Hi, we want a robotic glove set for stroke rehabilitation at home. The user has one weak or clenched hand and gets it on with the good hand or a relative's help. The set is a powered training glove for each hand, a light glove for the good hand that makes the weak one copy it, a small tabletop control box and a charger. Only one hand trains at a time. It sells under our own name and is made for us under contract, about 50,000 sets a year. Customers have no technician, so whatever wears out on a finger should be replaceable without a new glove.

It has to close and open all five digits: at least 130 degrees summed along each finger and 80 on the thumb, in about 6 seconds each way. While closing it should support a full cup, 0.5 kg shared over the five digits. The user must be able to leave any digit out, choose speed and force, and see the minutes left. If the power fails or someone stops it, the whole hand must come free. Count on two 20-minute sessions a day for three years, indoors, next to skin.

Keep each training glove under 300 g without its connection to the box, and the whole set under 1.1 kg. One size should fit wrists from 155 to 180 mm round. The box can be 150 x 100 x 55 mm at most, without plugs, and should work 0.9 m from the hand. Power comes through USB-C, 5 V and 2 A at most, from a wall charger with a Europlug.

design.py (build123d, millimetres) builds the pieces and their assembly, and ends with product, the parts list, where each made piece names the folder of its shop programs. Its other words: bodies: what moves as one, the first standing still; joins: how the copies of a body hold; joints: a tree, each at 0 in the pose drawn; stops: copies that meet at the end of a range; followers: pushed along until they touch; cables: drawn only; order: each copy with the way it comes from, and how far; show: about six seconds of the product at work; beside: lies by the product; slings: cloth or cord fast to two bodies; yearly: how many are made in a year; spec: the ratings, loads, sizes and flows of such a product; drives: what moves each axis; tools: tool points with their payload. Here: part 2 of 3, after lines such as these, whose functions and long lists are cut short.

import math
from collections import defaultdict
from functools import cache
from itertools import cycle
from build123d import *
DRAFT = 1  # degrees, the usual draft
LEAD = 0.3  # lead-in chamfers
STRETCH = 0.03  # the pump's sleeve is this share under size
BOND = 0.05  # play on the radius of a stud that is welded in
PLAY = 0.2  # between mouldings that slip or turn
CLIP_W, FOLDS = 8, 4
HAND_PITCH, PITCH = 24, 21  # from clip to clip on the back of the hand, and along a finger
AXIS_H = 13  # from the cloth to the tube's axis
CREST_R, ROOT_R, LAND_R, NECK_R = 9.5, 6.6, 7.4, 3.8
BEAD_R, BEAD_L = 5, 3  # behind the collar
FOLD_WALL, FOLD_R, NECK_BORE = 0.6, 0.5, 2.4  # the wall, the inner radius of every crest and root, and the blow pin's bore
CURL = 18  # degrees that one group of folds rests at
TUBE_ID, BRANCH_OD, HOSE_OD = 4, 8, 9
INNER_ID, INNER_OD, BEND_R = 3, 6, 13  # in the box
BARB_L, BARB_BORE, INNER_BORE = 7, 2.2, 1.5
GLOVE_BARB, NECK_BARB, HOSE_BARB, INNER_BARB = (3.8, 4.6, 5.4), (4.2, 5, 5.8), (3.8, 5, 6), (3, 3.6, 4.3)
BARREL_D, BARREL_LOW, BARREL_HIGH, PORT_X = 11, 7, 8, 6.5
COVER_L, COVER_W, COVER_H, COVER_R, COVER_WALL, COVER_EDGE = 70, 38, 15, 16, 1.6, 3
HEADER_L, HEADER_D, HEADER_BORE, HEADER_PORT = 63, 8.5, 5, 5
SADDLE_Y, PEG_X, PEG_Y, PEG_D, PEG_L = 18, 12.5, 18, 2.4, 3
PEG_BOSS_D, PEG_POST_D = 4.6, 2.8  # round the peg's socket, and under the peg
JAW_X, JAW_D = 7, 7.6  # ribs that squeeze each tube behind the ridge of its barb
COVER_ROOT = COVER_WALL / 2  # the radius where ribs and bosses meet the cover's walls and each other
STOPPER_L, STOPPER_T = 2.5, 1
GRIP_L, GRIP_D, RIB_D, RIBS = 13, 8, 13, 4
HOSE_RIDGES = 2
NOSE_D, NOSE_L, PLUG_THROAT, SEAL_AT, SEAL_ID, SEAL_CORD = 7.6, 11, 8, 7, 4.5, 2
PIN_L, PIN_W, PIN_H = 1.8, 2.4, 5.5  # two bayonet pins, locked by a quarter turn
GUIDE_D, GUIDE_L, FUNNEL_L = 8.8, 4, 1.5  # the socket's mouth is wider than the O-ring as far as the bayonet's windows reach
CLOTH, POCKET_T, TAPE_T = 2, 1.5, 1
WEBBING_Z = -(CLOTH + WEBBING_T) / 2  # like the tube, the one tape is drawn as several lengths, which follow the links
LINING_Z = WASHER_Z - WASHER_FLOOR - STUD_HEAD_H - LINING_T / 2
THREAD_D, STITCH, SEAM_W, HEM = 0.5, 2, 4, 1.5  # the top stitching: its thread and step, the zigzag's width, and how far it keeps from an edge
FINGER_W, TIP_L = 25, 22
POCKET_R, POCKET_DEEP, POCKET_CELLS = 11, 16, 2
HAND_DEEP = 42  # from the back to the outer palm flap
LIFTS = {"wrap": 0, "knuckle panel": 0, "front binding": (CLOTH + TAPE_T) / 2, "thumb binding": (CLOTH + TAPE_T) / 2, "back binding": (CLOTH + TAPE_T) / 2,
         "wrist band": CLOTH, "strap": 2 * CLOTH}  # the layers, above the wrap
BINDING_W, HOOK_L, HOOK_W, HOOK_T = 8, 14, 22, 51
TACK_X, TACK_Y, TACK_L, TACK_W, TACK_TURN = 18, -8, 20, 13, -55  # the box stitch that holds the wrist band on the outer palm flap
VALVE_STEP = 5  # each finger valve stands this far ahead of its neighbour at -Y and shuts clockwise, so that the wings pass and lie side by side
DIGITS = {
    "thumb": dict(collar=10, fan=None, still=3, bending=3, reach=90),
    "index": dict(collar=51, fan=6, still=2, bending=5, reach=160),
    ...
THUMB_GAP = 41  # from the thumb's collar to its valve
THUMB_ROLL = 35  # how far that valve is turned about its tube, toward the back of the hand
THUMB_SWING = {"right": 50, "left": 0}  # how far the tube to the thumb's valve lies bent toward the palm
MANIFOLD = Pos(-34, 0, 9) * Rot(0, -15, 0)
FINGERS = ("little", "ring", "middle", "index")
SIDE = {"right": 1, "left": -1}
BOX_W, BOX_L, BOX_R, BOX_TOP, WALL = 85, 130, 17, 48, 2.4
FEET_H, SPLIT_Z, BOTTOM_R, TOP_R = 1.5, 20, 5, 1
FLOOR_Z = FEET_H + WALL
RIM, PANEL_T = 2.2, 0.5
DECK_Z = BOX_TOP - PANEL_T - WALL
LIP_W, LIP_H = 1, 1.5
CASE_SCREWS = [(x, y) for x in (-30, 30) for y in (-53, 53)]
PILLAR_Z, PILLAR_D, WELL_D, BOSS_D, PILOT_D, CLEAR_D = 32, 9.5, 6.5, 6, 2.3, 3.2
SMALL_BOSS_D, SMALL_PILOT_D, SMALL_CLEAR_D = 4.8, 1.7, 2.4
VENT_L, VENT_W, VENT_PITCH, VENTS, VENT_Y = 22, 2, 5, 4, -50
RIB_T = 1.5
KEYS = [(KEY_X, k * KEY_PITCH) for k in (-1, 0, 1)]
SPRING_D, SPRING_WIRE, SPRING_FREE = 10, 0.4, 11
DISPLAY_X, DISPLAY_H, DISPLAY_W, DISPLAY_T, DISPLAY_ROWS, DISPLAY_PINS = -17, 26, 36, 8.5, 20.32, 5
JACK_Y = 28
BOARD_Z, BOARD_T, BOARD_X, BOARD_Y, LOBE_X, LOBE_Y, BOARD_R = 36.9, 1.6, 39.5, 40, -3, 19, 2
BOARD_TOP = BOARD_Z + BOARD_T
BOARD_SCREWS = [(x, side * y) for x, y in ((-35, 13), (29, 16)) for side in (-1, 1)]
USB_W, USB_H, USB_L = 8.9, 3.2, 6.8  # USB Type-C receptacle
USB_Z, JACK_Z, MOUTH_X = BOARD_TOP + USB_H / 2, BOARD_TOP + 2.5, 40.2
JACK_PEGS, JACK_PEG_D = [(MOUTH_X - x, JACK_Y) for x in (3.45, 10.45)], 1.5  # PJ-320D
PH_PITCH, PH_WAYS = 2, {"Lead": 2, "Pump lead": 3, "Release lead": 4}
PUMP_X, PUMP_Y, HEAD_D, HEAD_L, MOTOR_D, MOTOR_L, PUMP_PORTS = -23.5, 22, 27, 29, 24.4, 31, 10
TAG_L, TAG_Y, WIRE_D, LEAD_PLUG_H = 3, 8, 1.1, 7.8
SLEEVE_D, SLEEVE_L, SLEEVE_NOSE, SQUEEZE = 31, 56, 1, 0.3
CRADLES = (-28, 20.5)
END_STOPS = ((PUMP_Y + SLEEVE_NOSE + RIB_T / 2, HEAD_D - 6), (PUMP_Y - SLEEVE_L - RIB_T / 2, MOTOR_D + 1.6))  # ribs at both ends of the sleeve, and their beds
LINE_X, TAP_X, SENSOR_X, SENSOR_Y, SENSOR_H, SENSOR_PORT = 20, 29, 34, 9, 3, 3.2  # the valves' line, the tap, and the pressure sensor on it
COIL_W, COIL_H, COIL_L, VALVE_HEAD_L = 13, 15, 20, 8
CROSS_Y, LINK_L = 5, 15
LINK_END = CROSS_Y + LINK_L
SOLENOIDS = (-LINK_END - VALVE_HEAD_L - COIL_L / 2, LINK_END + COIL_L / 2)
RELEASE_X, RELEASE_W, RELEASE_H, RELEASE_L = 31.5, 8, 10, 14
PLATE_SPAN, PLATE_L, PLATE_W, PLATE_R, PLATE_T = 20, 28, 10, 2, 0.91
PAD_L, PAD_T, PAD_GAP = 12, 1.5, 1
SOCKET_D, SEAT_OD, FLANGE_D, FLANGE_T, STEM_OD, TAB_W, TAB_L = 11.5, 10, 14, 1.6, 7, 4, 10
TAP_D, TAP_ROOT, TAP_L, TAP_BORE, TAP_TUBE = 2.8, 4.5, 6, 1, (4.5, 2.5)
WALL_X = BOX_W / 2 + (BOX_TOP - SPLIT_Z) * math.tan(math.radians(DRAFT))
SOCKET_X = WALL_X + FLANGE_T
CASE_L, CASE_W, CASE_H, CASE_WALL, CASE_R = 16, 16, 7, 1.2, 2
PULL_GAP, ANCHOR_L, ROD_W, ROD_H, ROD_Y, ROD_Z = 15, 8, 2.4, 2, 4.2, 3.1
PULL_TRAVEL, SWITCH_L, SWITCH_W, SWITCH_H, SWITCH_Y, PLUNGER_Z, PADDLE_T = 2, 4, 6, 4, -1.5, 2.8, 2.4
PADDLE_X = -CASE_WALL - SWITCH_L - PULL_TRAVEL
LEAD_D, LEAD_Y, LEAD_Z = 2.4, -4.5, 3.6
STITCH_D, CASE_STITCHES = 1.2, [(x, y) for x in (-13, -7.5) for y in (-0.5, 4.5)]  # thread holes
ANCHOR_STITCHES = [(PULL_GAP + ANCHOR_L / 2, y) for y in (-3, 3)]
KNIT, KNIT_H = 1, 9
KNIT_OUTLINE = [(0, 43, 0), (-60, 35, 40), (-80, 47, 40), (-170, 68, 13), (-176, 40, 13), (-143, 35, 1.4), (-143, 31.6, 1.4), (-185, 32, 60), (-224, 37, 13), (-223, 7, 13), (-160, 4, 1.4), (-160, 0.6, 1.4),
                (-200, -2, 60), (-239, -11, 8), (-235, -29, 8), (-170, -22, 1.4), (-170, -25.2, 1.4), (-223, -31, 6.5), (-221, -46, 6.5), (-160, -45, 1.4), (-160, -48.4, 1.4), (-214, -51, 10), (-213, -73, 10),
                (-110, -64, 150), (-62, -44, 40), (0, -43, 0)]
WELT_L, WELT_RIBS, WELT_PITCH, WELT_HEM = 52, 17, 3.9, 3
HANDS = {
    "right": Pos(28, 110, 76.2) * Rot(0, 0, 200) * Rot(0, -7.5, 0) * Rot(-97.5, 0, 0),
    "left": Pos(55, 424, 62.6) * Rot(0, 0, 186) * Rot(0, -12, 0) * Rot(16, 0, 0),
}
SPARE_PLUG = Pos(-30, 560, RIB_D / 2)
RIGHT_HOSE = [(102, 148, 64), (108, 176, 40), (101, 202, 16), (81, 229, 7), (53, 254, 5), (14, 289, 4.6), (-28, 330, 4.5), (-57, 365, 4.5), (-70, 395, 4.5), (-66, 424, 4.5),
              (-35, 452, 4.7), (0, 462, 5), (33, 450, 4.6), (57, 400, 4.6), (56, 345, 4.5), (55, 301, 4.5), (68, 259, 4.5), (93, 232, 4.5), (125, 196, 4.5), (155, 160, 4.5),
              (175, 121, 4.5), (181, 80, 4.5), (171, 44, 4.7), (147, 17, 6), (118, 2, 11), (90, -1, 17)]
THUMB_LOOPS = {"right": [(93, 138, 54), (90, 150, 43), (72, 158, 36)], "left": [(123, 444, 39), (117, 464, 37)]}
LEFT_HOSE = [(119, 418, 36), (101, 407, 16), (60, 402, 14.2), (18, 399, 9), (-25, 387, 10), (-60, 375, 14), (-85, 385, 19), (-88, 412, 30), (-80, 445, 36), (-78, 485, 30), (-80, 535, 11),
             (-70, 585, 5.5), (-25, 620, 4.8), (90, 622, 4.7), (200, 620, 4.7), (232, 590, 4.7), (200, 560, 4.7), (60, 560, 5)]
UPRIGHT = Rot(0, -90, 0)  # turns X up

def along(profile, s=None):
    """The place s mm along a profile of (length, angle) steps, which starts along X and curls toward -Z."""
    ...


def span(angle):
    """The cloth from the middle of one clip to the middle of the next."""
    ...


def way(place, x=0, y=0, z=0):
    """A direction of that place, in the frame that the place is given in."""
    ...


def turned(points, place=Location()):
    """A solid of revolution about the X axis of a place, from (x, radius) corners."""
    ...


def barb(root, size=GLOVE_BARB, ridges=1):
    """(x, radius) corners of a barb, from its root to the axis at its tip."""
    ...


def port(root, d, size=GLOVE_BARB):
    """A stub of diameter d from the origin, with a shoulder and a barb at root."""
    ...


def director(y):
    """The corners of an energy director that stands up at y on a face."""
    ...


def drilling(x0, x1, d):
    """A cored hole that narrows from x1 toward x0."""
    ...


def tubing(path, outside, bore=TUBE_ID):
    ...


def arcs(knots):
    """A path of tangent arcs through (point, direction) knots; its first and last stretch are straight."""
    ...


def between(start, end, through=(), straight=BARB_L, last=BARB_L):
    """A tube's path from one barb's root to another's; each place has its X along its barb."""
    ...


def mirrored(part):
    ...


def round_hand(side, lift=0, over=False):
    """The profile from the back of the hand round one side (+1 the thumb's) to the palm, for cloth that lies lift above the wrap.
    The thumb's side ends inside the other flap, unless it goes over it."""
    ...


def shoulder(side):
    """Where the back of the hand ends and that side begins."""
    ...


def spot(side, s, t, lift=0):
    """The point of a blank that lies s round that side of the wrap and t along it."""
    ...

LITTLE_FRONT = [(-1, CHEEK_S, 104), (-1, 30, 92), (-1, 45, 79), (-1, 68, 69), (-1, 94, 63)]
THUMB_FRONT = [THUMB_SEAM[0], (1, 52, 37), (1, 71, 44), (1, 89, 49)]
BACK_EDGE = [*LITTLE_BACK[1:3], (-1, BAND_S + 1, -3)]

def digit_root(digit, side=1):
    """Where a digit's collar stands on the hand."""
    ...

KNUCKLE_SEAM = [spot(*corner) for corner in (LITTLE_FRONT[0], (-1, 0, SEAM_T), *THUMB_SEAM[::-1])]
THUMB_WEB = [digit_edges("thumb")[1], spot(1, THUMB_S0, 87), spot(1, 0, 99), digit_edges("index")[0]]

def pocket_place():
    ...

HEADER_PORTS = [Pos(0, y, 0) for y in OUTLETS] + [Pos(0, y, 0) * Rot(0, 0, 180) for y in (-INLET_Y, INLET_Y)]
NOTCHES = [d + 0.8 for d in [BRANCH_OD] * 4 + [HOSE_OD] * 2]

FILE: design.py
def make_header_stopper():
    """Shuts the hole that the header's core leaves."""
    with BuildPart() as stopper:
        with BuildSketch(Plane.XZ):
            Polygon((0, -STOPPER_T), (HEADER_D / 2 - 0.4, -STOPPER_T), (HEADER_D / 2 - PLAY, 0), *director((HEADER_D + HEADER_BORE) / 4)[::-1], (HEADER_BORE / 2 - BOND, 0), (HEADER_BORE / 2 - BOND, STOPPER_L - LEAD),
                    (HEADER_BORE / 2 - LEAD, STOPPER_L), (1.3, STOPPER_L), (1.2, 0.3), (0, 0.3), align=None)
        revolve(axis=Axis.Z)
    return stopper.part


def notch(d):
    """(x, radius) corners of a tube's way through its jaw and the cover's wall."""
    return [(HEADER_PORT, 0), (HEADER_PORT, JAW_D / 2), (JAW_X + RIB_T, JAW_D / 2), (JAW_X + RIB_T, d / 2), (COVER_W, d / 2), (COVER_W, 0)]


def make_manifold_cover():
    """One half; the other is the same piece turned over, so that each peg finds a socket."""
    high = COVER_H / 2
    with BuildPart() as room:
        with BuildSketch():
            RectangleRounded(COVER_W - 2 * COVER_WALL, COVER_L - 2 * COVER_WALL, COVER_R - COVER_WALL)
        extrude(amount=high - COVER_WALL, taper=2 * DRAFT)
        fillet(room.faces().sort_by(Axis.Z)[-1].edges(), COVER_EDGE - COVER_WALL)
    with BuildPart() as cover:
        with BuildSketch():
            RectangleRounded(COVER_W, COVER_L, COVER_R)
        extrude(amount=high, taper=2 * DRAFT)
        fillet(cover.faces().sort_by(Axis.Z)[-1].edges(), COVER_EDGE)
        add(room.part, mode=Mode.SUBTRACT)
        # Saddles for the header, the tubes' jaws, a peg and its socket
        with BuildSketch(Plane.XY.offset(high - COVER_WALL)):
            with Locations((0, -SADDLE_Y), (0, SADDLE_Y)):
                Rectangle(2 * JAW_X, RIB_T)
            with Locations((-JAW_X, 0), (JAW_X, 0)):
                Rectangle(RIB_T, COVER_L - 2 * COVER_WALL)
            with Locations((PEG_X, -PEG_Y)):
                Circle(PEG_BOSS_D / 2)
            with Locations((PEG_X, PEG_Y)):
                Circle(PEG_POST_D / 2)
        extrude(amount=COVER_WALL - high, taper=DRAFT)
        flanks = cover.faces().filter_by(lambda face: math.isclose(face.normal_at().get_angle(Vector(0, 0, 1)), 90 + DRAFT, abs_tol=0.01))
        fillet(flanks.edges().filter_by(lambda edge: edge.center().Z > COVER_ROOT), COVER_ROOT)
        # The energy director runs round one half of the rim, and meets the other cover's plain half
        x, y, radius = (size - COVER_WALL / 2 for size in (COVER_W / 2, COVER_L / 2, COVER_R))
        with BuildLine() as rim:
            FilletPolyline((x, LEAD), (x, y), (-x, y), (-x, LEAD), radius=radius)
        with BuildSketch(Plane((0, LEAD, 0), x_dir=(1, 0, 0), z_dir=(0, 1, 0))):
            Polygon(*director(x), align=None)
        sweep(path=rim.wire())
        Cylinder((HEADER_D + PLAY) / 2, 2 * SADDLE_Y + 4, rotation=(90, 0, 0), mode=Mode.SUBTRACT)
        with Locations((PEG_X, PEG_Y, 0)):
            Cone(PEG_D / 2 - 0.25, (PEG_D - PLAY) / 2, PEG_L, align=(Align.CENTER, Align.CENTER, Align.MAX))
        with Locations((PEG_X, -PEG_Y, 0)):
            Cone(PEG_D / 2, PEG_D / 2 - 0.1, high - COVER_WALL, align=(Align.CENTER, Align.CENTER, Align.MIN), mode=Mode.SUBTRACT)
        for place, d in zip(HEADER_PORTS, NOTCHES):
            add(turned(notch(d), place), mode=Mode.SUBTRACT)
    return cover.part


def valve_gap(digit, side=1):
    return THUMB_GAP if digit == "thumb" else DIGITS[digit]["collar"] - VALVE_STEP * FINGERS[::side].index(digit)


def valve_place(digit, side=1, swing=0):
    """The fingers' handles stand out of the back of the hand, the thumb's out of its side; the tube may lie bent between its two barbs."""
    nose = digit_root(digit, side) * Pos(-CLIP_W / 2 - BEAD_L, 0, AXIS_H)
    run = along([(BARB_L, 0), (tube_length(valve_gap(digit, side)) - 2 * BARB_L, swing), (BARB_L + PORT_X, 0)])
    return nose * Rot(90, 0, 0) * Rot(0, 0, 180) * run * Rot(0, 0, 180) * Rot(side * THUMB_ROLL * (digit == "thumb") - 90, 0, 0)


def valve_seat(hand, digit):
    return HANDS[hand] * valve_place(digit, SIDE[hand], THUMB_SWING[hand] * (digit == "thumb"))


def tube_length(gap):
    return gap - PORT_X - CLIP_W / 2 - BEAD_L


def straight_tube(length, outside, bore=TUBE_ID):
    with BuildPart() as tube:
        with BuildSketch(Plane.YZ):
            Circle(outside / 2)
            Circle(bore / 2, mode=Mode.SUBTRACT)
        extrude(amount=length)
    return tube.part


GAPS = sorted({valve_gap(digit, side) for digit in DIGITS for side in (1, -1)})


def make_finger_tube(k):
    """From a valve to its collar, in the k-th length."""
    return straight_tube(tube_length(GAPS[k]), BRANCH_OD)


def header_barb(k):
    return MANIFOLD * HEADER_PORTS[k] * Pos(HEADER_PORT, 0, 0)


VALVE_INLET = Rot(0, 0, 180) * Pos(PORT_X, 0, 0)


def make_branch_tube(k):
    """From the header's outlet k to its valve; the four serve either hand."""
    return tubing(between(header_barb(k), valve_place(FINGERS[k]) * VALVE_INLET), BRANCH_OD)


def make_bent_thumb_tube():
    with BuildLine() as path:
        Line((0, 0), (BARB_L, 0))
        bend = JernArc((BARB_L, 0), (1, 0), (tube_length(THUMB_GAP) - 2 * BARB_L) / math.radians(THUMB_SWING["right"]), THUMB_SWING["right"])
        Line(bend @ 1, bend @ 1 + (bend % 1) * BARB_L)
    return tubing(path.wire(), BRANCH_OD)


def thumb_loop(hand):
    start = HANDS[hand] * header_barb(5 if hand == "right" else 4)
    return tubing(between(start, valve_seat(hand, "thumb") * VALVE_INLET, THUMB_LOOPS[hand], straight=COVER_W / 2 - HEADER_PORT), BRANCH_OD)


def make_right_thumb_loop():
    return thumb_loop("right")


def make_left_thumb_loop():
    return thumb_loop("left")


def make_hose_plug():
    """The nose points to -X from the face that meets the socket."""
    step, gland = GRIP_L / RIBS, SEAL_CORD * 1.3
    ribs = [corner for k in range(RIBS) for corner in (((k + 0.1) * step, RIB_D / 2), ((k + 0.5) * step, RIB_D / 2), ((k + 0.58) * step, GRIP_D / 2), ((k + 1) * step, GRIP_D / 2))]
    land, guide = (NOSE_D - PLAY) / 2, (GUIDE_D - PLAY) / 2
    nose = [(-NOSE_L, 0), (-NOSE_L, land - 0.6), (-NOSE_L + 0.8, land - 0.05), (-SEAL_AT - gland / 2 - 0.05, land), (-SEAL_AT - gland / 2, SEAL_ID / 2),
            (-SEAL_AT + gland / 2, SEAL_ID / 2), (-SEAL_AT + gland / 2 + 0.05, land), (-GUIDE_L - LEAD, land), (PLAY - GUIDE_L, guide), (0, guide)]
    with BuildPart() as plug:
        add(turned([*nose, *ribs[:-1], (GRIP_L - LEAD, GRIP_D / 2), *barb(GRIP_L, HOSE_BARB, HOSE_RIDGES)]))
        with Locations((-FLANGE_T - PLAY - PIN_L / 2, 0, 0)):
            Box(PIN_L, PIN_W, 2 * PIN_H)
        for end in (-NOSE_L, GRIP_L + HOSE_RIDGES * BARB_L):
            add(turned(drilling(PLUG_THROAT, end, BARB_BORE)), mode=Mode.SUBTRACT)
    return plug.part


def make_plug_seal():
    with BuildPart() as ring:
        Torus((SEAL_ID + SEAL_CORD) / 2, SEAL_CORD / 2)
    return ring.part


HOSE_PLUGS = {"right": Pos(SOCKET_X, 0, SPLIT_Z), "left": SPARE_PLUG}


def hose_start(hand):
    return HANDS[hand] * header_barb(4 if hand == "right" else 5)


def make_right_hose():
    return tubing(between(hose_start("right"), HOSE_PLUGS["right"] * Pos(GRIP_L, 0, 0), RIGHT_HOSE, COVER_W / 2 - HEADER_PORT, HOSE_RIDGES * BARB_L), HOSE_OD)


def make_left_hose():
    return tubing(between(hose_start("left"), HOSE_PLUGS["left"] * Pos(GRIP_L, 0, 0), LEFT_HOSE, COVER_W / 2 - HEADER_PORT, HOSE_RIDGES * BARB_L), HOSE_OD)


# ---------------------------------------------------------------- pump box

def box_outline(inset, z=SPLIT_Z):
    """The outline at the split, less inset all round."""
    grow = WALL_X - BOX_W / 2 - inset
    with BuildSketch(Plane.XY.offset(z)) as outline:
        RectangleRounded(BOX_W + 2 * grow, BOX_L + 2 * grow, BOX_R + grow)
    return outline.sketch


def tub(inset, z, radius):
    """The box's body from the split up or down to z."""
    with BuildPart() as body:
        extrude(box_outline(inset), amount=z - SPLIT_Z, taper=DRAFT)
        fillet(body.faces().sort_by(Axis.Z)[-1 if z > SPLIT_Z else 0].edges(), radius)
    return body.part


def post(x, y, root, tip, d, draft=0.6):
    """A boss, d across at its tip."""
    return turned([(root, 0), (root, d / 2 + abs(tip - root) * math.tan(math.radians(draft))), (tip, d / 2), (tip, 0)], Pos(x, y, 0) * UPRIGHT)


def pilot(x, y, mouth, floor, d):
    """A cored screw hole with a lead-in."""
    lead = math.copysign(LEAD, floor - mouth)
    return turned([(mouth, 0), (mouth, d / 2 + LEAD), (mouth + lead, d / 2), (floor, d / 2 - abs(floor - mouth) * math.tan(math.radians(0.55))), (floor, 0)], Pos(x, y, 0) * UPRIGHT)


def web(x0, x1, y, root, tip, thick=RIB_T):
    """A rib along X."""
    with BuildPart() as rib:
        with BuildSketch(Plane.XY.offset(root)):
            with Locations(((x0 + x1) / 2, y)):
                Rectangle(x1 - x0, thick)
        extrude(amount=tip - root, taper=0.55)
    return rib.part


def cradle(y, root, tip, d=SLEEVE_D - 2 * SQUEEZE):
    """A rib across the pump; its bed, d across, squeezes the sleeve."""
    bed = turned([(-RIB_T, 0), (-RIB_T, d / 2), (RIB_T, d / 2), (RIB_T, 0)], Pos(PUMP_X, y, SPLIT_Z) * Rot(0, 0, 90))
    return web(WALL - BOX_W / 2 - 0.8, PUMP_X + SLEEVE_D / 2 + 1.2, y, root, tip).cut(bed)


def socket_notch():
    return turned([(WALL_X - 2 * WALL, 0), (WALL_X - 2 * WALL, (SOCKET_D + PLAY) / 2), (WALL_X + WALL, (SOCKET_D + PLAY) / 2), (WALL_X + WALL, 0)], Pos(0, 0, SPLIT_Z))


COIL_LOW, PLATE_Z = SPLIT_Z - COIL_H / 2, SPLIT_Z + COIL_H / 2 + PAD_GAP
FLANGE_X = WALL_X - WALL - PLAY  # the face of the socket's inner flange
PLATE_SCREWS = [(LINE_X + side * PLATE_SPAN / 2, y) for y in SOLENOIDS for side in (-1, 1)]
VENT_PLACES = [(0, VENT_Y + (k - (VENTS - 1) / 2) * VENT_PITCH) for k in range(VENTS)]


def make_lower_shell():
    with BuildPart() as shell:
        add(tub(0, FEET_H, BOTTOM_R))
        extrude(box_outline(WALL - LIP_W), amount=LIP_H, taper=DRAFT)
        add(tub(WALL, FLOOR_Z, BOTTOM_R - WALL), mode=Mode.SUBTRACT)
        extrude(box_outline(WALL), amount=LIP_H, mode=Mode.SUBTRACT)
        with Locations((WALL_X, 0, SPLIT_Z)):
            Box(3 * WALL, FLANGE_D + 1, 2 * LIP_H, align=(Align.CENTER, Align.CENTER, Align.MIN), mode=Mode.SUBTRACT)
        add(socket_notch(), mode=Mode.SUBTRACT)
        # Screw pillars, the cradles of pump and valves, the pump's end stops, a fork that keeps the air socket from turning, and vents
        for x, y in CASE_SCREWS:
            add(post(x, y, FLOOR_Z, PILLAR_Z, PILLAR_D))
            add(post(x, y, FEET_H, PILLAR_Z - WALL, WELL_D), mode=Mode.SUBTRACT)
            add(post(x, y, PILLAR_Z - WALL, PILLAR_Z, CLEAR_D), mode=Mode.SUBTRACT)
        for y in CRADLES:
            add(cradle(y, FLOOR_Z - 1, SPLIT_Z - 4))
        for y, d in END_STOPS:
            add(cradle(y, FLOOR_Z - 1, SPLIT_Z - 1, d))
        for y in SOLENOIDS:
            for end in (-1, 1):
                add(web(LINE_X - COIL_W / 2 - 2, LINE_X + COIL_W / 2 + 2, y + end * (COIL_L / 2 - 3), FLOOR_Z, COIL_LOW + 2.5))
            with Locations((LINE_X, y, COIL_LOW)):
                Box(COIL_W + 2 * PLAY, COIL_L, COIL_H, align=(Align.CENTER, Align.CENTER, Align.MIN), mode=Mode.SUBTRACT)
        add(web(RELEASE_X - RELEASE_W / 2 - 1.6, RELEASE_X + RELEASE_W / 2 + 1.6, -LINK_END - RELEASE_L / 3, FLOOR_Z, SPLIT_Z - 2, 2))
        with Locations((RELEASE_X, -LINK_END, SPLIT_Z - RELEASE_H / 2)):
            Box(RELEASE_W + PLAY, RELEASE_L, RELEASE_H, align=(Align.CENTER, Align.MAX, Align.MIN), mode=Mode.SUBTRACT)
        for side in (-1, 1):
            add(web(FLANGE_X - FLANGE_T - 0.5, FLANGE_X + 0.7, side * (TAB_W + PLAY + 2) / 2, FLOOR_Z - 0.5, SPLIT_Z - FLANGE_D / 2 - 0.3, 2))
        for x, y in PLATE_SCREWS:
            add(post(x, y, FLOOR_Z, PLATE_Z, BOSS_D - 0.2))
            add(pilot(x, y, PLATE_Z, PLATE_Z - 10, PILOT_D), mode=Mode.SUBTRACT)
            add(post(x, y, FEET_H, PLATE_Z - 12, CLEAR_D), mode=Mode.SUBTRACT)
        with BuildSketch(Plane.XY.offset(FEET_H)):
            with Locations(*VENT_PLACES):
                SlotOverall(VENT_L, VENT_W)
        extrude(amount=WALL, mode=Mode.SUBTRACT)
    return shell.part


def panel_outline(play, z):
    return box_outline(WALL_X - BOX_W / 2 + RIM + play, z)


def plug_openings():
    """For the body of a USB Type-C plug (12.35 x 6.5) and of a 3.5 mm jack plug, just inside their walls."""
    with BuildSketch(Plane.YZ.offset(1.5 * WALL - WALL_X)) as usb:
        with Locations((0, USB_Z)):
            RectangleRounded(13, 7.2, 2.5)
    with BuildSketch(Plane.YZ.offset(WALL_X - 1.5 * WALL)) as jack:
        with Locations((JACK_Y, JACK_Z)):
            Circle(3.5)
    return usb.sketch, jack.sketch


def make_upper_shell():
    with BuildPart() as shell:
        add(tub(0, BOX_TOP, TOP_R))
        add(tub(WALL, DECK_Z, 1), mode=Mode.SUBTRACT)
        extrude(box_outline(WALL - LIP_W - PLAY), amount=LIP_H + PLAY, taper=DRAFT, mode=Mode.SUBTRACT)
        extrude(panel_outline(0, BOX_TOP), amount=-PANEL_T, mode=Mode.SUBTRACT)
        with Locations((DISPLAY_X, 0, DECK_Z)):
            Box(DISPLAY_H + 0.6, DISPLAY_W + 0.6, WALL, align=(Align.CENTER, Align.CENTER, Align.MIN), mode=Mode.SUBTRACT)
        add(socket_notch(), mode=Mode.SUBTRACT)
        for side, opening in zip((-1, 1), plug_openings()):
            extrude(opening, amount=1.5 * WALL, dir=(side, 0, 0), mode=Mode.SUBTRACT)
        # Bosses for the case and the board, seats for the touch springs, and ribs over the pump
        with BuildSketch(Plane.XY.offset(DECK_Z)):
            with Locations(*KEYS):
                Circle(SPRING_D / 2 + 0.4 + RIB_T)
                Circle(SPRING_D / 2 + 0.4, mode=Mode.SUBTRACT)
        extrude(amount=-1.5)
        for x, y in CASE_SCREWS:
            add(post(x, y, DECK_Z, PILLAR_Z, BOSS_D))
            add(pilot(x, y, PILLAR_Z, DECK_Z, PILOT_D), mode=Mode.SUBTRACT)
        for x, y in BOARD_SCREWS:
            add(post(x, y, DECK_Z, BOARD_TOP, SMALL_BOSS_D))
            add(pilot(x, y, BOARD_TOP, DECK_Z, SMALL_PILOT_D), mode=Mode.SUBTRACT)
        for y in CRADLES:
            add(cradle(y, DECK_Z + 0.5, SPLIT_Z + 9))
    return shell.part


def make_panel():
    """Dead-front film: but for the keys' marks, printed on its back, it is dark until the digits light behind it."""
    with BuildPart() as panel:
        extrude(panel_outline(0.3, 0), amount=PANEL_T)
    return panel.part


def board_corners():
    half = [(BOARD_X, BOARD_Y), (LOBE_X, BOARD_Y), (LOBE_X, LOBE_Y), (-BOARD_X, LOBE_Y)]
    return half + [(x, -y) for x, y in half[::-1]]


def make_board():
    with BuildPart() as board:
        with BuildSketch() as outline:
            Polygon(*board_corners(), align=None)
            fillet(outline.vertices(), BOARD_R)
            with Locations(*BOARD_SCREWS):
                Circle(SMALL_CLEAR_D / 2, mode=Mode.SUBTRACT)
            with Locations(*JACK_PEGS):
                Circle(JACK_PEG_D / 2, mode=Mode.SUBTRACT)
        extrude(amount=BOARD_T)
    return board.part


def make_touch_spring():
    """Carries a key's touch pad up to the deck."""
    with BuildPart() as spring:
        with BuildSketch():
            Circle(SPRING_D / 2)
            Circle(SPRING_D / 2 - SPRING_WIRE, mode=Mode.SUBTRACT)
        extrude(amount=DECK_Z - BOARD_TOP)
    return spring.part


SOCKET_CROSS = [Pos(x, 0, 0) * Rot(0, 0, turn) for x, turn in ((LINE_X, -90), (LINE_X, 90), (RELEASE_X, -90))]  # to valve 1, valve 2 and the release valve
SEAT_X, RELIEF_PORT, TAP = SOCKET_X - NOSE_L - 0.5, Pos(LINE_X, 0, 0) * Rot(0, 0, 180), Pos(TAP_X, 0, 0) * Rot(0, 0, 90)


def socket_bore():
    return [(LINE_X - 2, 0), (LINE_X - 2, 1.5), (SEAT_X - 1, 1.65), (SEAT_X, NOSE_D / 2 - 0.03), (SOCKET_X - GUIDE_L - FUNNEL_L, NOSE_D / 2 + 0.03),
            (SOCKET_X - GUIDE_L, GUIDE_D / 2), (SOCKET_X - LEAD, GUIDE_D / 2 + 0.04), (SOCKET_X, GUIDE_D / 2 + LEAD), (SOCKET_X, 0)]


def bayonet_way(length):
    """The way in for the plug's two pins, through the outer flange."""
    return Solid.make_box(length, 2 * (PIN_H + LEAD), PIN_W + LEAD).moved(Pos(WALL_X - 1, -PIN_H - LEAD, -(PIN_W + LEAD) / 2))


def bayonet_windows():
    """The quarter turn of each pin, in the socket's neck; the second lies opposite the first."""
    back, edge, out = WALL_X - PIN_L - 2 * PLAY, -(PIN_W + LEAD) / 2, SOCKET_D / 2 + 0.5
    window = Solid.extrude(Face(Wire.make_polygon([(back, edge, edge), (WALL_X, edge, edge), (WALL_X + 0.07, edge, out), (back - 0.07, edge, out)])), (0, out - edge, 0))
    return window, window.moved(Rot(180, 0, 0))


def make_air_socket():
    """Takes the hose plug, and joins it to both solenoid valves, the release valve, the relief valve and the pressure sensor."""
    outside = [(LINE_X - 3.8, 0), (LINE_X - 3.7, STEM_OD / 2), (SEAT_X - 2.5, STEM_OD / 2), (SEAT_X - 1, SEAT_OD / 2), (FLANGE_X - FLANGE_T, SEAT_OD / 2), (FLANGE_X - FLANGE_T + 0.1, FLANGE_D / 2),
               (FLANGE_X - 0.1, FLANGE_D / 2), (FLANGE_X, SOCKET_D / 2), (WALL_X + 0.1, SOCKET_D / 2), (WALL_X + 0.2, FLANGE_D / 2), (SOCKET_X - 0.05, FLANGE_D / 2), (SOCKET_X, GUIDE_D / 2 + 2 * LEAD), (SOCKET_X, 0)]
    tap = [(0, 0), (0, TAP_D / 2 + 0.6), (TAP_ROOT - LEAD, TAP_D / 2 + 0.6), (TAP_ROOT, TAP_D / 2), (TAP_ROOT + TAP_L - 3.3, TAP_D / 2), (TAP_ROOT + TAP_L - 3, TAP_D / 2 + LEAD),
           (TAP_ROOT + TAP_L, TAP_TUBE[1] / 2 - 0.05), (TAP_ROOT + TAP_L, 0)]
    with BuildPart() as socket:
        add(turned(outside))
        for place in (*SOCKET_CROSS, RELIEF_PORT):
            add(turned(port(CROSS_Y, 5, INNER_BARB), place))
        add(turned(tap, TAP))
        # The tab that stands in the lower shell's fork
        with BuildSketch():
            with Locations((FLANGE_X - FLANGE_T / 2, 0)):
                Rectangle(FLANGE_T + 0.1, TAB_W + PLAY / 2)
        extrude(amount=-TAB_L, taper=0.55)
        add(turned(socket_bore()), mode=Mode.SUBTRACT)
        add([bayonet_way(2 * FLANGE_T), *bayonet_windows()], mode=Mode.SUBTRACT)
        for place in (*SOCKET_CROSS, RELIEF_PORT):
            add(turned(drilling(0, CROSS_Y + BARB_L, INNER_BORE), place), mode=Mode.SUBTRACT)
        add(turned(drilling(0, TAP_ROOT + TAP_L, TAP_BORE), TAP), mode=Mode.SUBTRACT)
    return socket.part


def make_pump_sleeve():
    """From the pump's head end along X."""
    head, motor = HEAD_D * (1 - STRETCH) / 2, MOTOR_D * (1 - STRETCH) / 2
    with BuildPart() as sleeve:
        with BuildSketch():
            Polygon((-SLEEVE_NOSE, head), (HEAD_L, head), (HEAD_L, motor), (SLEEVE_L, motor), (SLEEVE_L, SLEEVE_D / 2), (-SLEEVE_NOSE, SLEEVE_D / 2), align=None)
        revolve(axis=Axis.X)
    return sleeve.part


def make_valve_plate():
    with BuildPart() as plate:
        with BuildSketch():
            RectangleRounded(PLATE_L, PLATE_W, PLATE_R)
            with GridLocations(PLATE_SPAN, 0, 2, 1):
                Circle(CLEAR_D / 2, mode=Mode.SUBTRACT)
        extrude(amount=PLATE_T)
    return plate.part


def make_valve_pad():
    """Foam under a valve's plate, squeezed by a third."""
    with BuildPart() as pad:
        Box(PAD_L, PLATE_W, PAD_T, align=(Align.CENTER, Align.CENTER, Align.MIN))
    return pad.part


def make_link_tube():
    return straight_tube(LINK_L, INNER_OD, INNER_ID)


def sensor_tube_path():
    """One free loop beside the wall, long enough to be pushed on with the lid 70 mm up."""
    x, y, radius = 37.3, 36, 11
    loop = [(x, y + radius * math.sin(turn), SPLIT_Z + radius * math.cos(turn)) for turn in map(math.radians, (0, 45, 90, 135, 180))]
    back = [(x - 0.7, SENSOR_Y + 14, SPLIT_Z - radius + 0.5), (SENSOR_X + 1, SENSOR_Y + 3, SPLIT_Z - 4)]
    return between(Pos(0, 0, SPLIT_Z) * TAP * Pos(TAP_ROOT, 0, 0), Pos(SENSOR_X, SENSOR_Y, BOARD_Z - SENSOR_H) * Rot(0, 90, 0), loop + back, TAP_L, 5)


def make_sensor_tube():
    return tubing(sensor_tube_path(), *TAP_TUBE)


COMMON_X, COMMON_Y = LINE_X - COIL_W / 2 + 1, [y + (COIL_L + VALVE_HEAD_L) / 2 for y in SOLENOIDS]


def outlet_tube_path():
    """A half turn ahead of the pump, back along its side, and a quarter turn to valve 1."""
    x, y, low, beside = PUMP_X + 2 * BEND_R, PUMP_Y + BARB_L, -PUMP_PORTS / 2, COMMON_X - BARB_L - BEND_R + 1
    return arcs([((PUMP_X, PUMP_Y, low), (0, 1, 0)), ((PUMP_X, y, low), (0, 1, 0)), ((PUMP_X + BEND_R, y + BEND_R, low), (1, 0, 0)), ((x, y, low), (0, -1, 0)),
                 ((beside, COMMON_Y[0] + BEND_R, 0), (0, -1, 0)), ((beside + BEND_R, COMMON_Y[0], 0), (1, 0, 0)), ((COMMON_X, COMMON_Y[0], 0), (1, 0, 0))])


def make_outlet_tube():
    return tubing(outlet_tube_path(), INNER_OD, INNER_ID)


def make_inlet_tube():
    return tubing(between(Pos(PUMP_X, PUMP_Y, PUMP_PORTS / 2) * Rot(0, 0, 90), Pos(COMMON_X, COMMON_Y[1], 0) * Rot(0, 0, 180)), INNER_OD, INNER_ID)


# ---------------------------------------------------------------- bought units

def nipple(place):
    """A barbed port for tube of 3 mm bore."""
    return turned([(0, INNER_BORE / 2), *barb(0, INNER_BARB)[:-1], (BARB_L, INNER_BORE / 2)], place)


def make_pump():
    """Size 370 diaphragm pump; its ports point to -X from the origin, the inlet above the outlet."""
    end = HEAD_L + MOTOR_L
    with BuildPart() as pump:
        add(turned([(0, 0), (0, HEAD_D / 2), (HEAD_L, HEAD_D / 2), (HEAD_L, MOTOR_D / 2), (end - 0.6, MOTOR_D / 2), (end, MOTOR_D / 2 - 0.6), (end, 3.2), (end + 1.5, 3.2), (end + 1.5, 0)]))
        for side in (-1, 1):
            add(nipple(Pos(0, 0, side * PUMP_PORTS / 2) * Rot(0, 0, 180)))
            with Locations((end + TAG_L / 2, side * TAG_Y, 0)):
                Box(TAG_L, 0.5, 2)
    return pump.part


def make_solenoid_valve():
    """Common port to -X, shut port to +Y, open port to -Y."""
    with BuildPart() as valve:
        Box(COIL_W, COIL_L, COIL_H)
        Box(COIL_W, COIL_L - 3, COIL_H - 2.4, mode=Mode.SUBTRACT)
        Cylinder(COIL_W / 2 - 0.6, COIL_L - 3, rotation=(90, 0, 0))
        with Locations((0, (COIL_L + VALVE_HEAD_L) / 2, 0)):
            Box(COIL_W - 2, VALVE_HEAD_L, COIL_W - 2)
        add(nipple(Pos(0, COIL_L / 2 + VALVE_HEAD_L, 0) * Rot(0, 0, 90)))
        add(nipple(Pos(0, -COIL_L / 2, 0) * Rot(0, 0, -90)))
        add(nipple(Pos(1 - COIL_W / 2, (COIL_L + VALVE_HEAD_L) / 2, 0) * Rot(0, 0, 180)))
    return valve.part


def make_release_valve():
    """Open without current; its barb points to +Y, and it breathes through the hole at its back."""
    with BuildPart() as valve:
        Box(RELEASE_W, RELEASE_L, RELEASE_H, align=(Align.CENTER, Align.MAX, Align.CENTER))
        add(nipple(Rot(0, 0, 90)))
        add(turned(drilling(RELEASE_L - 2, RELEASE_L, INNER_BORE), Rot(0, 0, -90)), mode=Mode.SUBTRACT)
    return valve.part

def make_relief_valve():
    """Its rubber sleeve goes over a barb."""
    with BuildPart() as valve:
        add(turned([(0, INNER_ID / 2), (0, 3.5), (6, 3.5), (6.5, 4), (12, 4), (12.5, 3.5), (12.5, 0), (8, 0), (8, INNER_ID / 2)]))
    return valve.part


def make_intake_filter():
    """Its rubber sleeve goes over the valve's nipple."""
    with BuildPart() as intake:
        add(turned([(0, INNER_ID / 2), (0, 3.2), (4, 3.2), (5, 4.2), (11, 4.2), (11, 0), (8, 0), (8, INNER_ID / 2)]))
    return intake.part


def make_display():
    """Two digits of seven segments, under the dark panel."""
    with BuildPart() as display:
        Box(DISPLAY_H, DISPLAY_W, DISPLAY_T, align=(Align.CENTER, Align.CENTER, Align.MIN))
        with BuildSketch(Plane.XY.offset(DISPLAY_T)):
            with GridLocations(0, DISPLAY_W / 2, 1, 2):
                with GridLocations(10, 0, 3, 1):
                    SlotOverall(8, 2, rotation=90)
                with GridLocations(10, 11, 2, 2):
                    SlotOverall(8, 2)
        extrude(amount=-0.3, mode=Mode.SUBTRACT)
    return display.part


def make_usb_socket():
    """USB Type-C; its mouth is at the origin and faces -X."""
    with BuildPart() as socket:
        with BuildSketch(Plane.YZ):
            SlotOverall(USB_W, USB_H)
        extrude(amount=USB_L)
        with BuildSketch(Plane.YZ):
            SlotOverall(8.4, 2.6)
        extrude(amount=6.3, mode=Mode.SUBTRACT)
    return socket.part


def plug_body(width, height, length, relief):
    """A moulded plug from the origin toward -X."""
    with BuildPart() as body:
        with BuildSketch(Plane.YZ):
            RectangleRounded(width, height, 2.4)
        extrude(amount=-length)
        fillet(body.faces().sort_by(Axis.X)[0].edges(), 1)
        add(turned([(-length, 0), (-length, 2.9), (-length - relief, 2.4), (-length - relief, 0)]))
    return body.part


def make_usb_c_plug():
    with BuildPart() as plug:
        add(plug_body(12, 6.4, 19, 7))
        with BuildSketch(Plane.YZ):
            SlotOverall(8.3, 2.5)
        extrude(amount=6.2)
    return plug.part


def make_usb_a_plug():
    with BuildPart() as plug:
        add(plug_body(10, 15, 19, 7))
        Box(11, 4.5, 12, align=(Align.MIN, Align.CENTER, Align.CENTER))
    return plug.part


def make_charger():
    """Three USB-A ports at the origin; a Europlug (EN 50075) at the far end."""
    length, width, high, base, pins = 50, 46, 26, 18, 19
    with BuildPart() as charger:
        with BuildSketch(Plane.YZ):
            RectangleRounded(width, high, 6)
        extrude(amount=length)
        fillet(charger.faces().sort_by(Axis.X)[0].edges(), 1.2)
        with BuildSketch(Plane.YZ.offset(length)):
            RectangleRounded(width - 2, high - 2, 5)
        extrude(amount=4)
        with BuildSketch(Plane.YZ.offset(length + 4)):
            Polygon((-17.6, 0), (-11, -6.8), (11, -6.8), (17.6, 0), (11, 6.8), (-11, 6.8), align=None)
        extrude(amount=base)
        for side in (-1, 1):
            add(turned([(0, 0), (0, 1.8), (10, 1.8), (10, 2), (17.5, 2), (19, 1), (19, 0)], Pos(length + 4 + base, side * pins / 2, 0)))
        with GridLocations(0, 13, 1, 3):
            Box(12, 4.6, 12.1, align=(Align.MIN, Align.CENTER, Align.CENTER), mode=Mode.SUBTRACT)
        # The seam round the ports' plate
        with BuildSketch(Plane.YZ):
            RectangleRounded(width - 5, high - 7, 7)
            RectangleRounded(width - 6.2, high - 8.2, 6.4, mode=Mode.SUBTRACT)
        extrude(amount=0.6, mode=Mode.SUBTRACT)
    return charger.part


def make_jack_socket():
    """PJ-320D, for a 3.5 mm plug; its mouth is at the origin and faces +X."""
    with BuildPart() as socket:
        with Locations((-2, 0, 0)):
            Box(11.8, 5.8, 5, align=(Align.MAX, Align.CENTER, Align.CENTER))
        add(turned([(-2, 0), (-2, 2.3), (0, 2.3), (0, 0)]))
        add(turned([(-14.2, 0), (-14.2, 1.78), (0, 1.78), (0, 0)]), mode=Mode.SUBTRACT)
    return socket.part


JACK_L = 36


def make_jack_plug():
    ribs = [corner for k in range(5) for corner in ((23 + 2.6 * k, 2.2), (24 + 2.6 * k, 2.2), (24 + 2.6 * k, 3.6 - 0.2 * k), (25.6 + 2.6 * k, 3.5 - 0.2 * k))]
    with BuildPart() as plug:
        add(turned([(-14, 0), (-14, 0.8), (-12.5, 1.6), (-11, 1.25), (-10, 1.75), (0, 1.75), (0, 3.2), (3, 3.2), (3, 4.8), (16, 4.8), (23, 3.8), *ribs, (JACK_L, 0)]))
    return plug.part


def make_pressure_sensor():
    """Hangs under the board."""
    with BuildPart() as sensor:
        Box(7, 7, SENSOR_H, align=(Align.CENTER, Align.CENTER, Align.MAX))
        add(turned([(0, SENSOR_PORT / 4), (0, SENSOR_PORT / 2), (4, SENSOR_PORT / 2), (5, SENSOR_PORT / 2 - 0.4), (5, SENSOR_PORT / 4)], Pos(0, 0, -SENSOR_H) * Rot(0, 90, 0)))
    return sensor.part


def pin_span(kind):
    """From the first way of a lead's plug to its last."""
    return (PH_WAYS[kind] - 1) * PH_PITCH


def lead_socket(kind):
    """JST PH, with its keying slot."""
    pins = pin_span(kind)
    with BuildPart() as socket:
        Box(4.5, pins + 3.9, 6, align=(Align.CENTER, Align.CENTER, Align.MAX))
        with Locations((0, 0, -1.5)):
            Box(3.4, pins + 2.8, 4.5, align=(Align.CENTER, Align.CENTER, Align.MAX), mode=Mode.SUBTRACT)
        with Locations((2, 0, -1.5)):
            Box(1, pins - 0.8, 4.5, align=(Align.CENTER, Align.CENTER, Align.MAX), mode=Mode.SUBTRACT)
    return socket.part


def lead_plug(kind):
    """JST PH, with its key."""
    pins = pin_span(kind)
    with BuildPart() as plug:
        with Locations((0, 0, -1.5)):
            Box(3.46, pins + 2.86, 4.5, align=(Align.CENTER, Align.CENTER, Align.MAX))
        with Locations((1.9, 0, -2)):
            Box(0.6, pins - 1, 4, align=(Align.CENTER, Align.CENTER, Align.MAX))
        with Locations((0, 0, -6)):
            Box(4.5, pins + 3.8, LEAD_PLUG_H - 6, align=(Align.CENTER, Align.CENTER, Align.MAX))
    return plug.part


def make_lead_socket():
    return lead_socket("Lead")


def make_lead_plug():
    return lead_plug("Lead")


def make_pump_lead_socket():
    return lead_socket("Pump lead")


def make_pump_lead_plug():
    return lead_plug("Pump lead")


def make_release_lead_socket():
    return lead_socket("Release lead")


def make_release_lead_plug():
    return lead_plug("Release lead")


def tapping_screw(d, length, head, high):
    with BuildPart() as screw:
        add(turned([(-length, 0), (-length, d / 10), (-length + 0.8 * d, d / 2), (0, d / 2), (0, head / 2), (0.58 * high, head / 2), (high, head / 3), (high, 0)], UPRIGHT))
        with Locations((0, 0, high)):
            for turn in (0, 90):
                Box(head / 2, d / 5, high, rotation=(0, 0, turn), mode=Mode.SUBTRACT)
    return screw.part


def make_case_screw():
    return tapping_screw(2.9, 13, 5.5, 2.4)


def make_plate_screw():
    return tapping_screw(2.9, 9.5, 5.5, 2.4)


def make_board_screw():
    return tapping_screw(2.2, 6.5, 4.2, 1.8)


def make_foot():
    with BuildPart() as foot:
        Cone(4.2, 5, FEET_H, align=(Align.CENTER, Align.CENTER, Align.MAX))
    return foot.part


# ---------------------------------------------------------------- mirror glove

def make_knit_glove():
    with BuildSketch() as outline:
        with BuildLine():
            edge = FilletPolyline(*[(x, y) for x, y, _ in KNIT_OUTLINE], radius=[r for _, _, r in KNIT_OUTLINE[1:-1]])
            Line(edge @ 1, edge @ 0)
        make_face()
    with BuildSketch(Plane.XY.offset(KNIT)) as lining:
        add(Face(outline.face().outer_wire().offset_2d(-KNIT)))
    with BuildPart() as room:
        extrude(lining.sketch, amount=KNIT_H - 2 * KNIT, dir=(0, 0, 1))
        fillet(room.edges().filter_by(Plane.XY).filter_by(lambda e: e.center().X < -2 * KNIT), KNIT_H / 2 - KNIT - 0.3)
        extrude(room.faces().sort_by(Axis.X)[-1], amount=2 * KNIT)
    with BuildPart() as glove:
        extrude(outline.sketch, amount=KNIT_H, dir=(0, 0, 1))
        fillet(glove.edges().filter_by(Plane.XY).filter_by(lambda e: e.center().X < -KNIT), KNIT_H / 2 - 0.3)
        add(room.part, mode=Mode.SUBTRACT)
        # The ribbing of the cuff
        with Locations((-WELT_L / 2 - 2, -3, KNIT_H)):
            with GridLocations(0, WELT_PITCH, 1, WELT_RIBS):
                Box(WELT_L, WELT_PITCH / 2, 0.8)
        # Its beaded hem
        with Locations((-WELT_HEM, -3, KNIT_H)):
            with GridLocations(0, WELT_PITCH, 1, WELT_RIBS + 2):
                Box(WELT_HEM, WELT_PITCH - 1, 1.6)
    return glove.part


def make_second_knit_glove():
    return mirrored(make_knit_glove())


def make_sensor_case():
    """An open tray; its front face is at the origin."""
    with BuildPart() as case:
        with BuildSketch():
            with Locations((-CASE_L / 2, 0)):
                RectangleRounded(CASE_L, CASE_W, CASE_R)
        extrude(amount=CASE_H, taper=DRAFT)
        with BuildSketch(Plane.XY.offset(CASE_H)):
            with Locations((-CASE_L / 2, 0)):
                RectangleRounded(CASE_L - 2 * CASE_WALL + 0.2, CASE_W - 2 * CASE_WALL, CASE_R - CASE_WALL)
        extrude(amount=CASE_WALL - CASE_H, taper=DRAFT, mode=Mode.SUBTRACT)
        with Locations(*CASE_STITCHES):
            Cylinder(STITCH_D / 2, 2 * CASE_H, mode=Mode.SUBTRACT)
        # The pull's back stop
        with BuildSketch(Plane.XY.offset(CASE_WALL)):
            with Locations((PADDLE_X - PADDLE_T - CASE_WALL / 2, ROD_Y - 1)):
                Rectangle(CASE_WALL, 4)
        extrude(amount=3)
        for x, y, z, width in ((0, ROD_Y, ROD_Z - PLAY, ROD_W + 2 * PLAY), (-CASE_L, LEAD_Y, LEAD_Z - LEAD_D / 2 - 0.1, LEAD_D + PLAY)):
            with BuildSketch(Plane.YZ.offset(x)):
                Polygon((y - width / 2, z), (y + width / 2, z), (y + width / 2 + 0.05, CASE_H), (y - width / 2 - 0.05, CASE_H), align=None)
            extrude(amount=1.5 * CASE_WALL, both=True, mode=Mode.SUBTRACT)
    return case.part


def make_sensor_lid():
    with BuildPart() as lid:
        with BuildSketch():
            with Locations((-CASE_L / 2, 0)):
                RectangleRounded(CASE_L - 0.25, CASE_W - 0.25, CASE_R)
        extrude(amount=CASE_WALL, taper=DRAFT)
        fillet(lid.faces().sort_by(Axis.Z)[-1].edges(), 0.6)
        # A spigot in the tray, and tongues that close its two notches over the rod and the lead
        with BuildSketch():
            with Locations((-CASE_L / 2, 0)):
                RectangleRounded(CASE_L - 2 * CASE_WALL, CASE_W - 2 * CASE_WALL - 0.2, CASE_R - CASE_WALL)
            with Locations((-CASE_WALL, ROD_Y)):
                Rectangle(1.8 * CASE_WALL, ROD_W)
            with Locations((CASE_WALL - CASE_L, LEAD_Y)):
                Rectangle(1.8 * CASE_WALL, LEAD_D)
        extrude(amount=CASE_WALL + SWITCH_H + 0.3 - CASE_H)
        # An energy director over each side wall
        with BuildSketch(Plane((-CASE_L / 2, 0, 0), x_dir=(0, -1, 0), z_dir=(1, 0, 0))):
            for side in (-1, 1):
                Polygon(*director(side * (CASE_W - CASE_WALL - 0.1) / 2), align=None)
        extrude(amount=CASE_L / 2 - CASE_R, both=True)
    return lid.part


def make_sensor_pull():
    """The anchor on the finger, its rod, and the paddle that reaches behind the switch."""
    with BuildPart() as pull:
        with BuildSketch():
            with Locations((PULL_GAP + ANCHOR_L / 2, 0)):
                RectangleRounded(ANCHOR_L, CASE_W, CASE_R)
        extrude(amount=CASE_H, taper=DRAFT)
        fillet(pull.faces().sort_by(Axis.Z)[-1].edges(), 0.8)
        with BuildSketch():
            with Locations((PULL_GAP + ANCHOR_L / 2, 0)):
                RectangleRounded(ANCHOR_L - 3, CASE_W - 3, 1)
        extrude(amount=CASE_H - 1.5, taper=DRAFT, mode=Mode.SUBTRACT)
        with Locations(*ANCHOR_STITCHES):
            Cylinder(STITCH_D / 2, 2 * CASE_H, mode=Mode.SUBTRACT)
        back = PADDLE_X - PADDLE_T
        with BuildSketch(Plane.XY.offset(ROD_Z)):
            Polygon((PULL_GAP + 1, ROD_Y + ROD_W / 2), (back, ROD_Y + ROD_W / 2), (back, SWITCH_Y - 2), (PADDLE_X, SWITCH_Y - 2), (PADDLE_X, ROD_Y - ROD_W / 2), (PULL_GAP + 1, ROD_Y - ROD_W / 2), align=None)
        extrude(amount=ROD_H)
    return pull.part


def make_lead_ferrule():
    """Crimped on the mirror lead inside the case, so that a tug doesn't reach the switch."""
    return straight_tube(3, LEAD_D + 1, LEAD_D)


def make_switch_body():
    """From its back at the origin toward -X."""
    with BuildPart() as body:
        Box(SWITCH_L, SWITCH_W, SWITCH_H, align=(Align.MAX, Align.CENTER, Align.MIN))
        add(turned([(-SWITCH_L, 0), (-SWITCH_L, 0.85), (-0.5, 0.85), (-0.5, 0)], Pos(0, 0, PLUNGER_Z)), mode=Mode.SUBTRACT)
    return body.part


def make_switch_plunger():
    with BuildPart() as plunger:
        add(turned([(-SWITCH_L - PULL_TRAVEL, 0), (-SWITCH_L - PULL_TRAVEL, 0.8), (1.2 - SWITCH_L, 0.8), (1.2 - SWITCH_L, 0)], Pos(0, 0, PLUNGER_Z)))
    return plunger.part


# ---------------------------------------------------------------- where each copy goes, what holds it, and in which order

places, bodies = defaultdict(list), defaultdict(list, frame=[])
joins, joints, stops, followers, slings, drives, tools, flows, order, beside, threads = ([] for _ in range(11))

# Each group of folds pushes its two clips apart with the pressure on its mean bore, 17.4 N, and the tape holds them together: 0.23 N m about the cloth, or 0.35 about the wearer's joint, 7 mm lower.
# The folds resist with 3 N mm a degree (TPU of 20 MPa): 0.04 N m in a full fist, and 0.05 of the vacuum's 0.14 when straight. Their strain stays under 17%. At its free flow the pump would need five seconds for a stroke; its flow falls as pressure rises, so at full force it takes more than six.
# The tape (800 N at 15%) stretches by 0.4%, 0.08 from clip to clip. It is as long as the back of a fist, and a straight finger's is 20 shorter:
# under pressure that finger stands back so far in its pocket, which is 62 deep, and slides home as it curls; under vacuum the folds close by up to 49, and tape and cloth pucker between the clips.
# At the relief pressure the end thrust, 19 N, pulls the two studs of a collar or cap with 55 N: 4.5 MPa, 15 in the corner under a head and 11 in the washer's toe, where PA6 bears 20 to 25 for a million strokes.
# The cuff lies slack, 220 round. Pulling the strap 35 to 70 further draws the outer flap across the opening, for wrists of 185 to 150; its hook takes on that flap or, beyond it, on the band's own loop face.
BAR, RELIEF_BAR, STALL_BAR, STROKE_S = 1, 1.1, 1.2, 5
CELL_NM = round(BAR / 10 * math.pi * ((CREST_R + ROOT_R) / 2 - FOLD_WALL) ** 2 * AXIS_H / 1000, 2)
ORANGE, BLACK, WHITE = "#f08434", "#1b1b1d", "#f2f2f0"
ORANGE_CLOTH, BLACK_CLOTH, BLACK_RUBBER = f"{ORANGE} fabric", "#202024 fabric", "black rubber"
FINGER_TUBES = [f"{length} finger tube" for length in ("Shortest", "Short", "Medium", "Long", "Longest")]
BRANCHES = ["First branch tube", "Second branch tube", "Third branch tube", "Fourth branch tube"]


def put(piece, place, body="frame"):
    places[piece].append(place)
    bodies[body].append(f"{piece}-{len(places[piece])}")
    return bodies[body][-1]


def xyz(vector):
    return [round(v, 4) for v in vector]


def at(place, x=0, y=0, z=0):
    return xyz((place * Pos(x, y, z)).position)


def step(copies, place=None, toward=(0, 0, 1), travel=20):
    """A step of the order: the copies come from a direction of that place."""
    copies = [copies] if isinstance(copies, str) else copies
    return {"put": copies, "from": xyz(way(place, *toward).normalized()), "travel": travel} if place else {"put": copies}


def group(name, steps):
    order.append({"group": name, "steps": steps})
    return "@" + name


def stitching(finish, run):
    """A line of thread through (body, point) pairs."""
    points = [point for _, point in run]
    ways = [ahead - behind for behind, ahead in zip([points[0], *points], [*points[1:], points[-1]])]
    threads.append({"d": THREAD_D, "finish": finish, "through": [[body, xyz(point), xyz(toward.normalized())] for (body, point), toward in zip(run, ways)]})


def on_hand(hand, point, lift):
    """Where a point of the wrap's flat blank lies on that glove, lift above the middle of the cloth."""
    place = Pos(point)
    for side in (-1, 1):
        s, t, _ = (shoulder(side).inverse() * Pos(point)).position
        if s > 0:
            place = shoulder(side) * along(round_hand(side), s) * Pos(0, t)
    x, y, z = (place * Pos(0, 0, lift)).position
    return "frame", (HANDS[hand] * Pos(x, SIDE[hand] * y, z)).position


def stitches(line, width=0):
    """The points of a seam along a line on a flat blank, straight or in a zigzag so wide."""
    count = round(line.length / STITCH)
    return [line @ (k / count) + (line % (k / count)).cross(Vector(0, 0, (-1) ** k * width / 2)) for k in range(count + 1)]


def stitch_hand(hand):
    """The zigzags across the knuckles and round the thumb's web, the bindings' seams, the ring that holds the hook patch under the strap's end, and the box at the band's root."""
    middle = shoulder(-1) * Pos(sum(length for length, _ in round_hand(-1)[:-1]) + HOOK_L / 3, HOOK_T)
    ring = RectangleRounded(HOOK_L - HEM, HOOK_W - HEM, 5, mode=Mode.PRIVATE).wire().moved(middle)
    seams = [(ORANGE_CLOTH, "wrap", stitches(Wire.make_polygon(KNUCKLE_SEAM, close=False), SEAM_W)), (ORANGE_CLOTH, "strap", stitches(ring)),
             (ORANGE_CLOTH, "wrap", stitches(Wire.make_polygon(THUMB_WEB, close=False).moved(Pos(-HEM, 0)), HEM))]
    seams += [(BLACK_CLOTH, "front binding", stitches(Edge.make_spline([spot(side, s, t + inward) for side, s, t in edge]))[1:-1])
              for edge, inward in ((LITTLE_FRONT, HEM - BINDING_W), (THUMB_FRONT[:-1], HEM - BINDING_W), (BACK_EDGE, BINDING_W - HEM))]
    for finish, layer, points in seams:
        stitching(finish, [on_hand(hand, point, LIFTS[layer] + (TAPE_T if "binding" in layer else CLOTH) / 2) for point in points])
    box = RectangleRounded(TACK_L, TACK_W, HEM, mode=Mode.PRIVATE).wire().moved(Pos(TACK_X, TACK_Y) * Rot(0, 0, TACK_TURN))
    stitching(ORANGE_CLOTH, [("frame", (HANDS[hand] * Pos(x, SIDE[hand] * y, -HAND_DEEP - 1.5 * CLOTH)).position) for x, y, _ in stitches(box)])


def stitch_digit(links, frames):
    """The overlock: out along one edge of the finger, round its tip, and back along the other. It runs on across the cloth's seams."""
    count, half, shoulder_x = round(PITCH / STITCH), FINGER_W / 2, CLIP_W / 4
    stations = [(links[k + (2 * i > count)], frame * along(span(CURL), PITCH * i / count)) for k, frame in enumerate(frames[:-1]) for i in range(count)]
    tip = Edge.make_ellipse(TIP_L - shoulder_x, half, start_angle=-90, end_angle=90)
    steps = round(tip.length / STITCH)
    rim = [*[(link, place, Vector(0, -half), Vector(1, 0)) for link, place in stations],
           *[(links[-1], frames[-1] * Pos(shoulder_x, 0), tip @ (k / steps), tip % (k / steps)) for k in range(steps + 1)],
           *[(link, place, Vector(0, half), Vector(-1, 0)) for link, place in stations[::-1]]]
    loop = [(2 * HEM, CLOTH / 2), (0, CLOTH / 2), (0, -CLOTH / 2), (0, CLOTH / 2)]  # (in from the edge, height): over the top, down the edge and up again
    stitching(ORANGE_CLOTH, [(link, (place * Pos(point + Vector(0, 0, inward).cross(ahead) + Vector(0, 0, z))).position) for (link, place, point, ahead), (inward, z) in zip(rim, cycle(loop))])


def lengths(digit):
    """The lengths that a digit's strips are drawn in, as (name, first holder, last holder); the first lies still on the hand."""
    still, count = DIGITS[digit]["still"], DIGITS[digit]["still"] + DIGITS[digit]["bending"]
    cuts = sorted({still, *range(count - 1, still, -2), count})
    bending = [("Fingertip" if end == count else "Long finger" if end - start > 1 else "Short finger", start, end) for start, end in zip(cuts, cuts[1:])]
    return [("Thumb" if digit == "thumb" else "Straight", 0, still), *bending]


def line_digit(digit, frames, links, plates):
    """The fleece is laid into the pocket on a spatula, and pressed on from there to the wrist; gives the steps."""
    steps = []
    for piece, start, end in lengths(digit):
        fleece = put(f"{piece} lining", frames[start] * Pos(0, 0, LINING_Z), links[end - 1])
        joins.extend([fleece, plate, "glue"] for plate in plates[start:end + 1])
        slings.extend([[fleece, links[start], links[end]]] * bool(start))
        steps.append(step(fleece, frames[start], (0, 0, -1), 2))
    return steps[::-1]


def sew_digit(digit, frames, links, holders, wrap, panel):
    """Cloth, tape and pocket, all sewn before any stiff piece goes on; gives the steps, which follow the needle along the tape."""
    (first, _, still), *bending = lengths(digit)
    under, mouth = Pos(0, 0, WEBBING_Z), len(frames) - 1 - POCKET_CELLS
    tape = put(f"{first} tape", frames[0] * under)
    joins.extend([[tape, wrap, "sew"], [tape, panel, "sew"], *[[holder, tape, "stake"] for holder in holders[:still + 1]]])
    sewing, cloths = [step(tape, frames[0], (0, 0, -1), 5)], []
    for piece, start, end in bending:
        cloth, tape = put(f"{piece} cloth", frames[start], links[start + 1]), put(f"{piece} tape", frames[start] * under, links[end - 1])
        cloths.append(cloth)
        joins.extend([cloth, other, "sew"] for other in [tape] + [panel] * (start == still))
        joins.extend([holder, tape, "stake"] for holder in holders[start + 1:end + 1])
        slings.extend([layer, links[start], links[end]] for layer in (cloth, tape))
        sewing += [step(cloth, frames[start], (1, 0, 0), 5), step(tape, frames[start], (0, 0, -1), 5)]
    pocket = put("Pocket", frames[mouth] * pocket_place(), links[-1])
    joins.extend([pocket, other, "sew"] for other in cloths[-2:])
    slings.append([pocket, links[mouth], links[-1]])
    stitch_digit(links[still:], frames[still:])
    return [*sewing, step(pocket, frames[-2], (0, 0, -1), 5)]
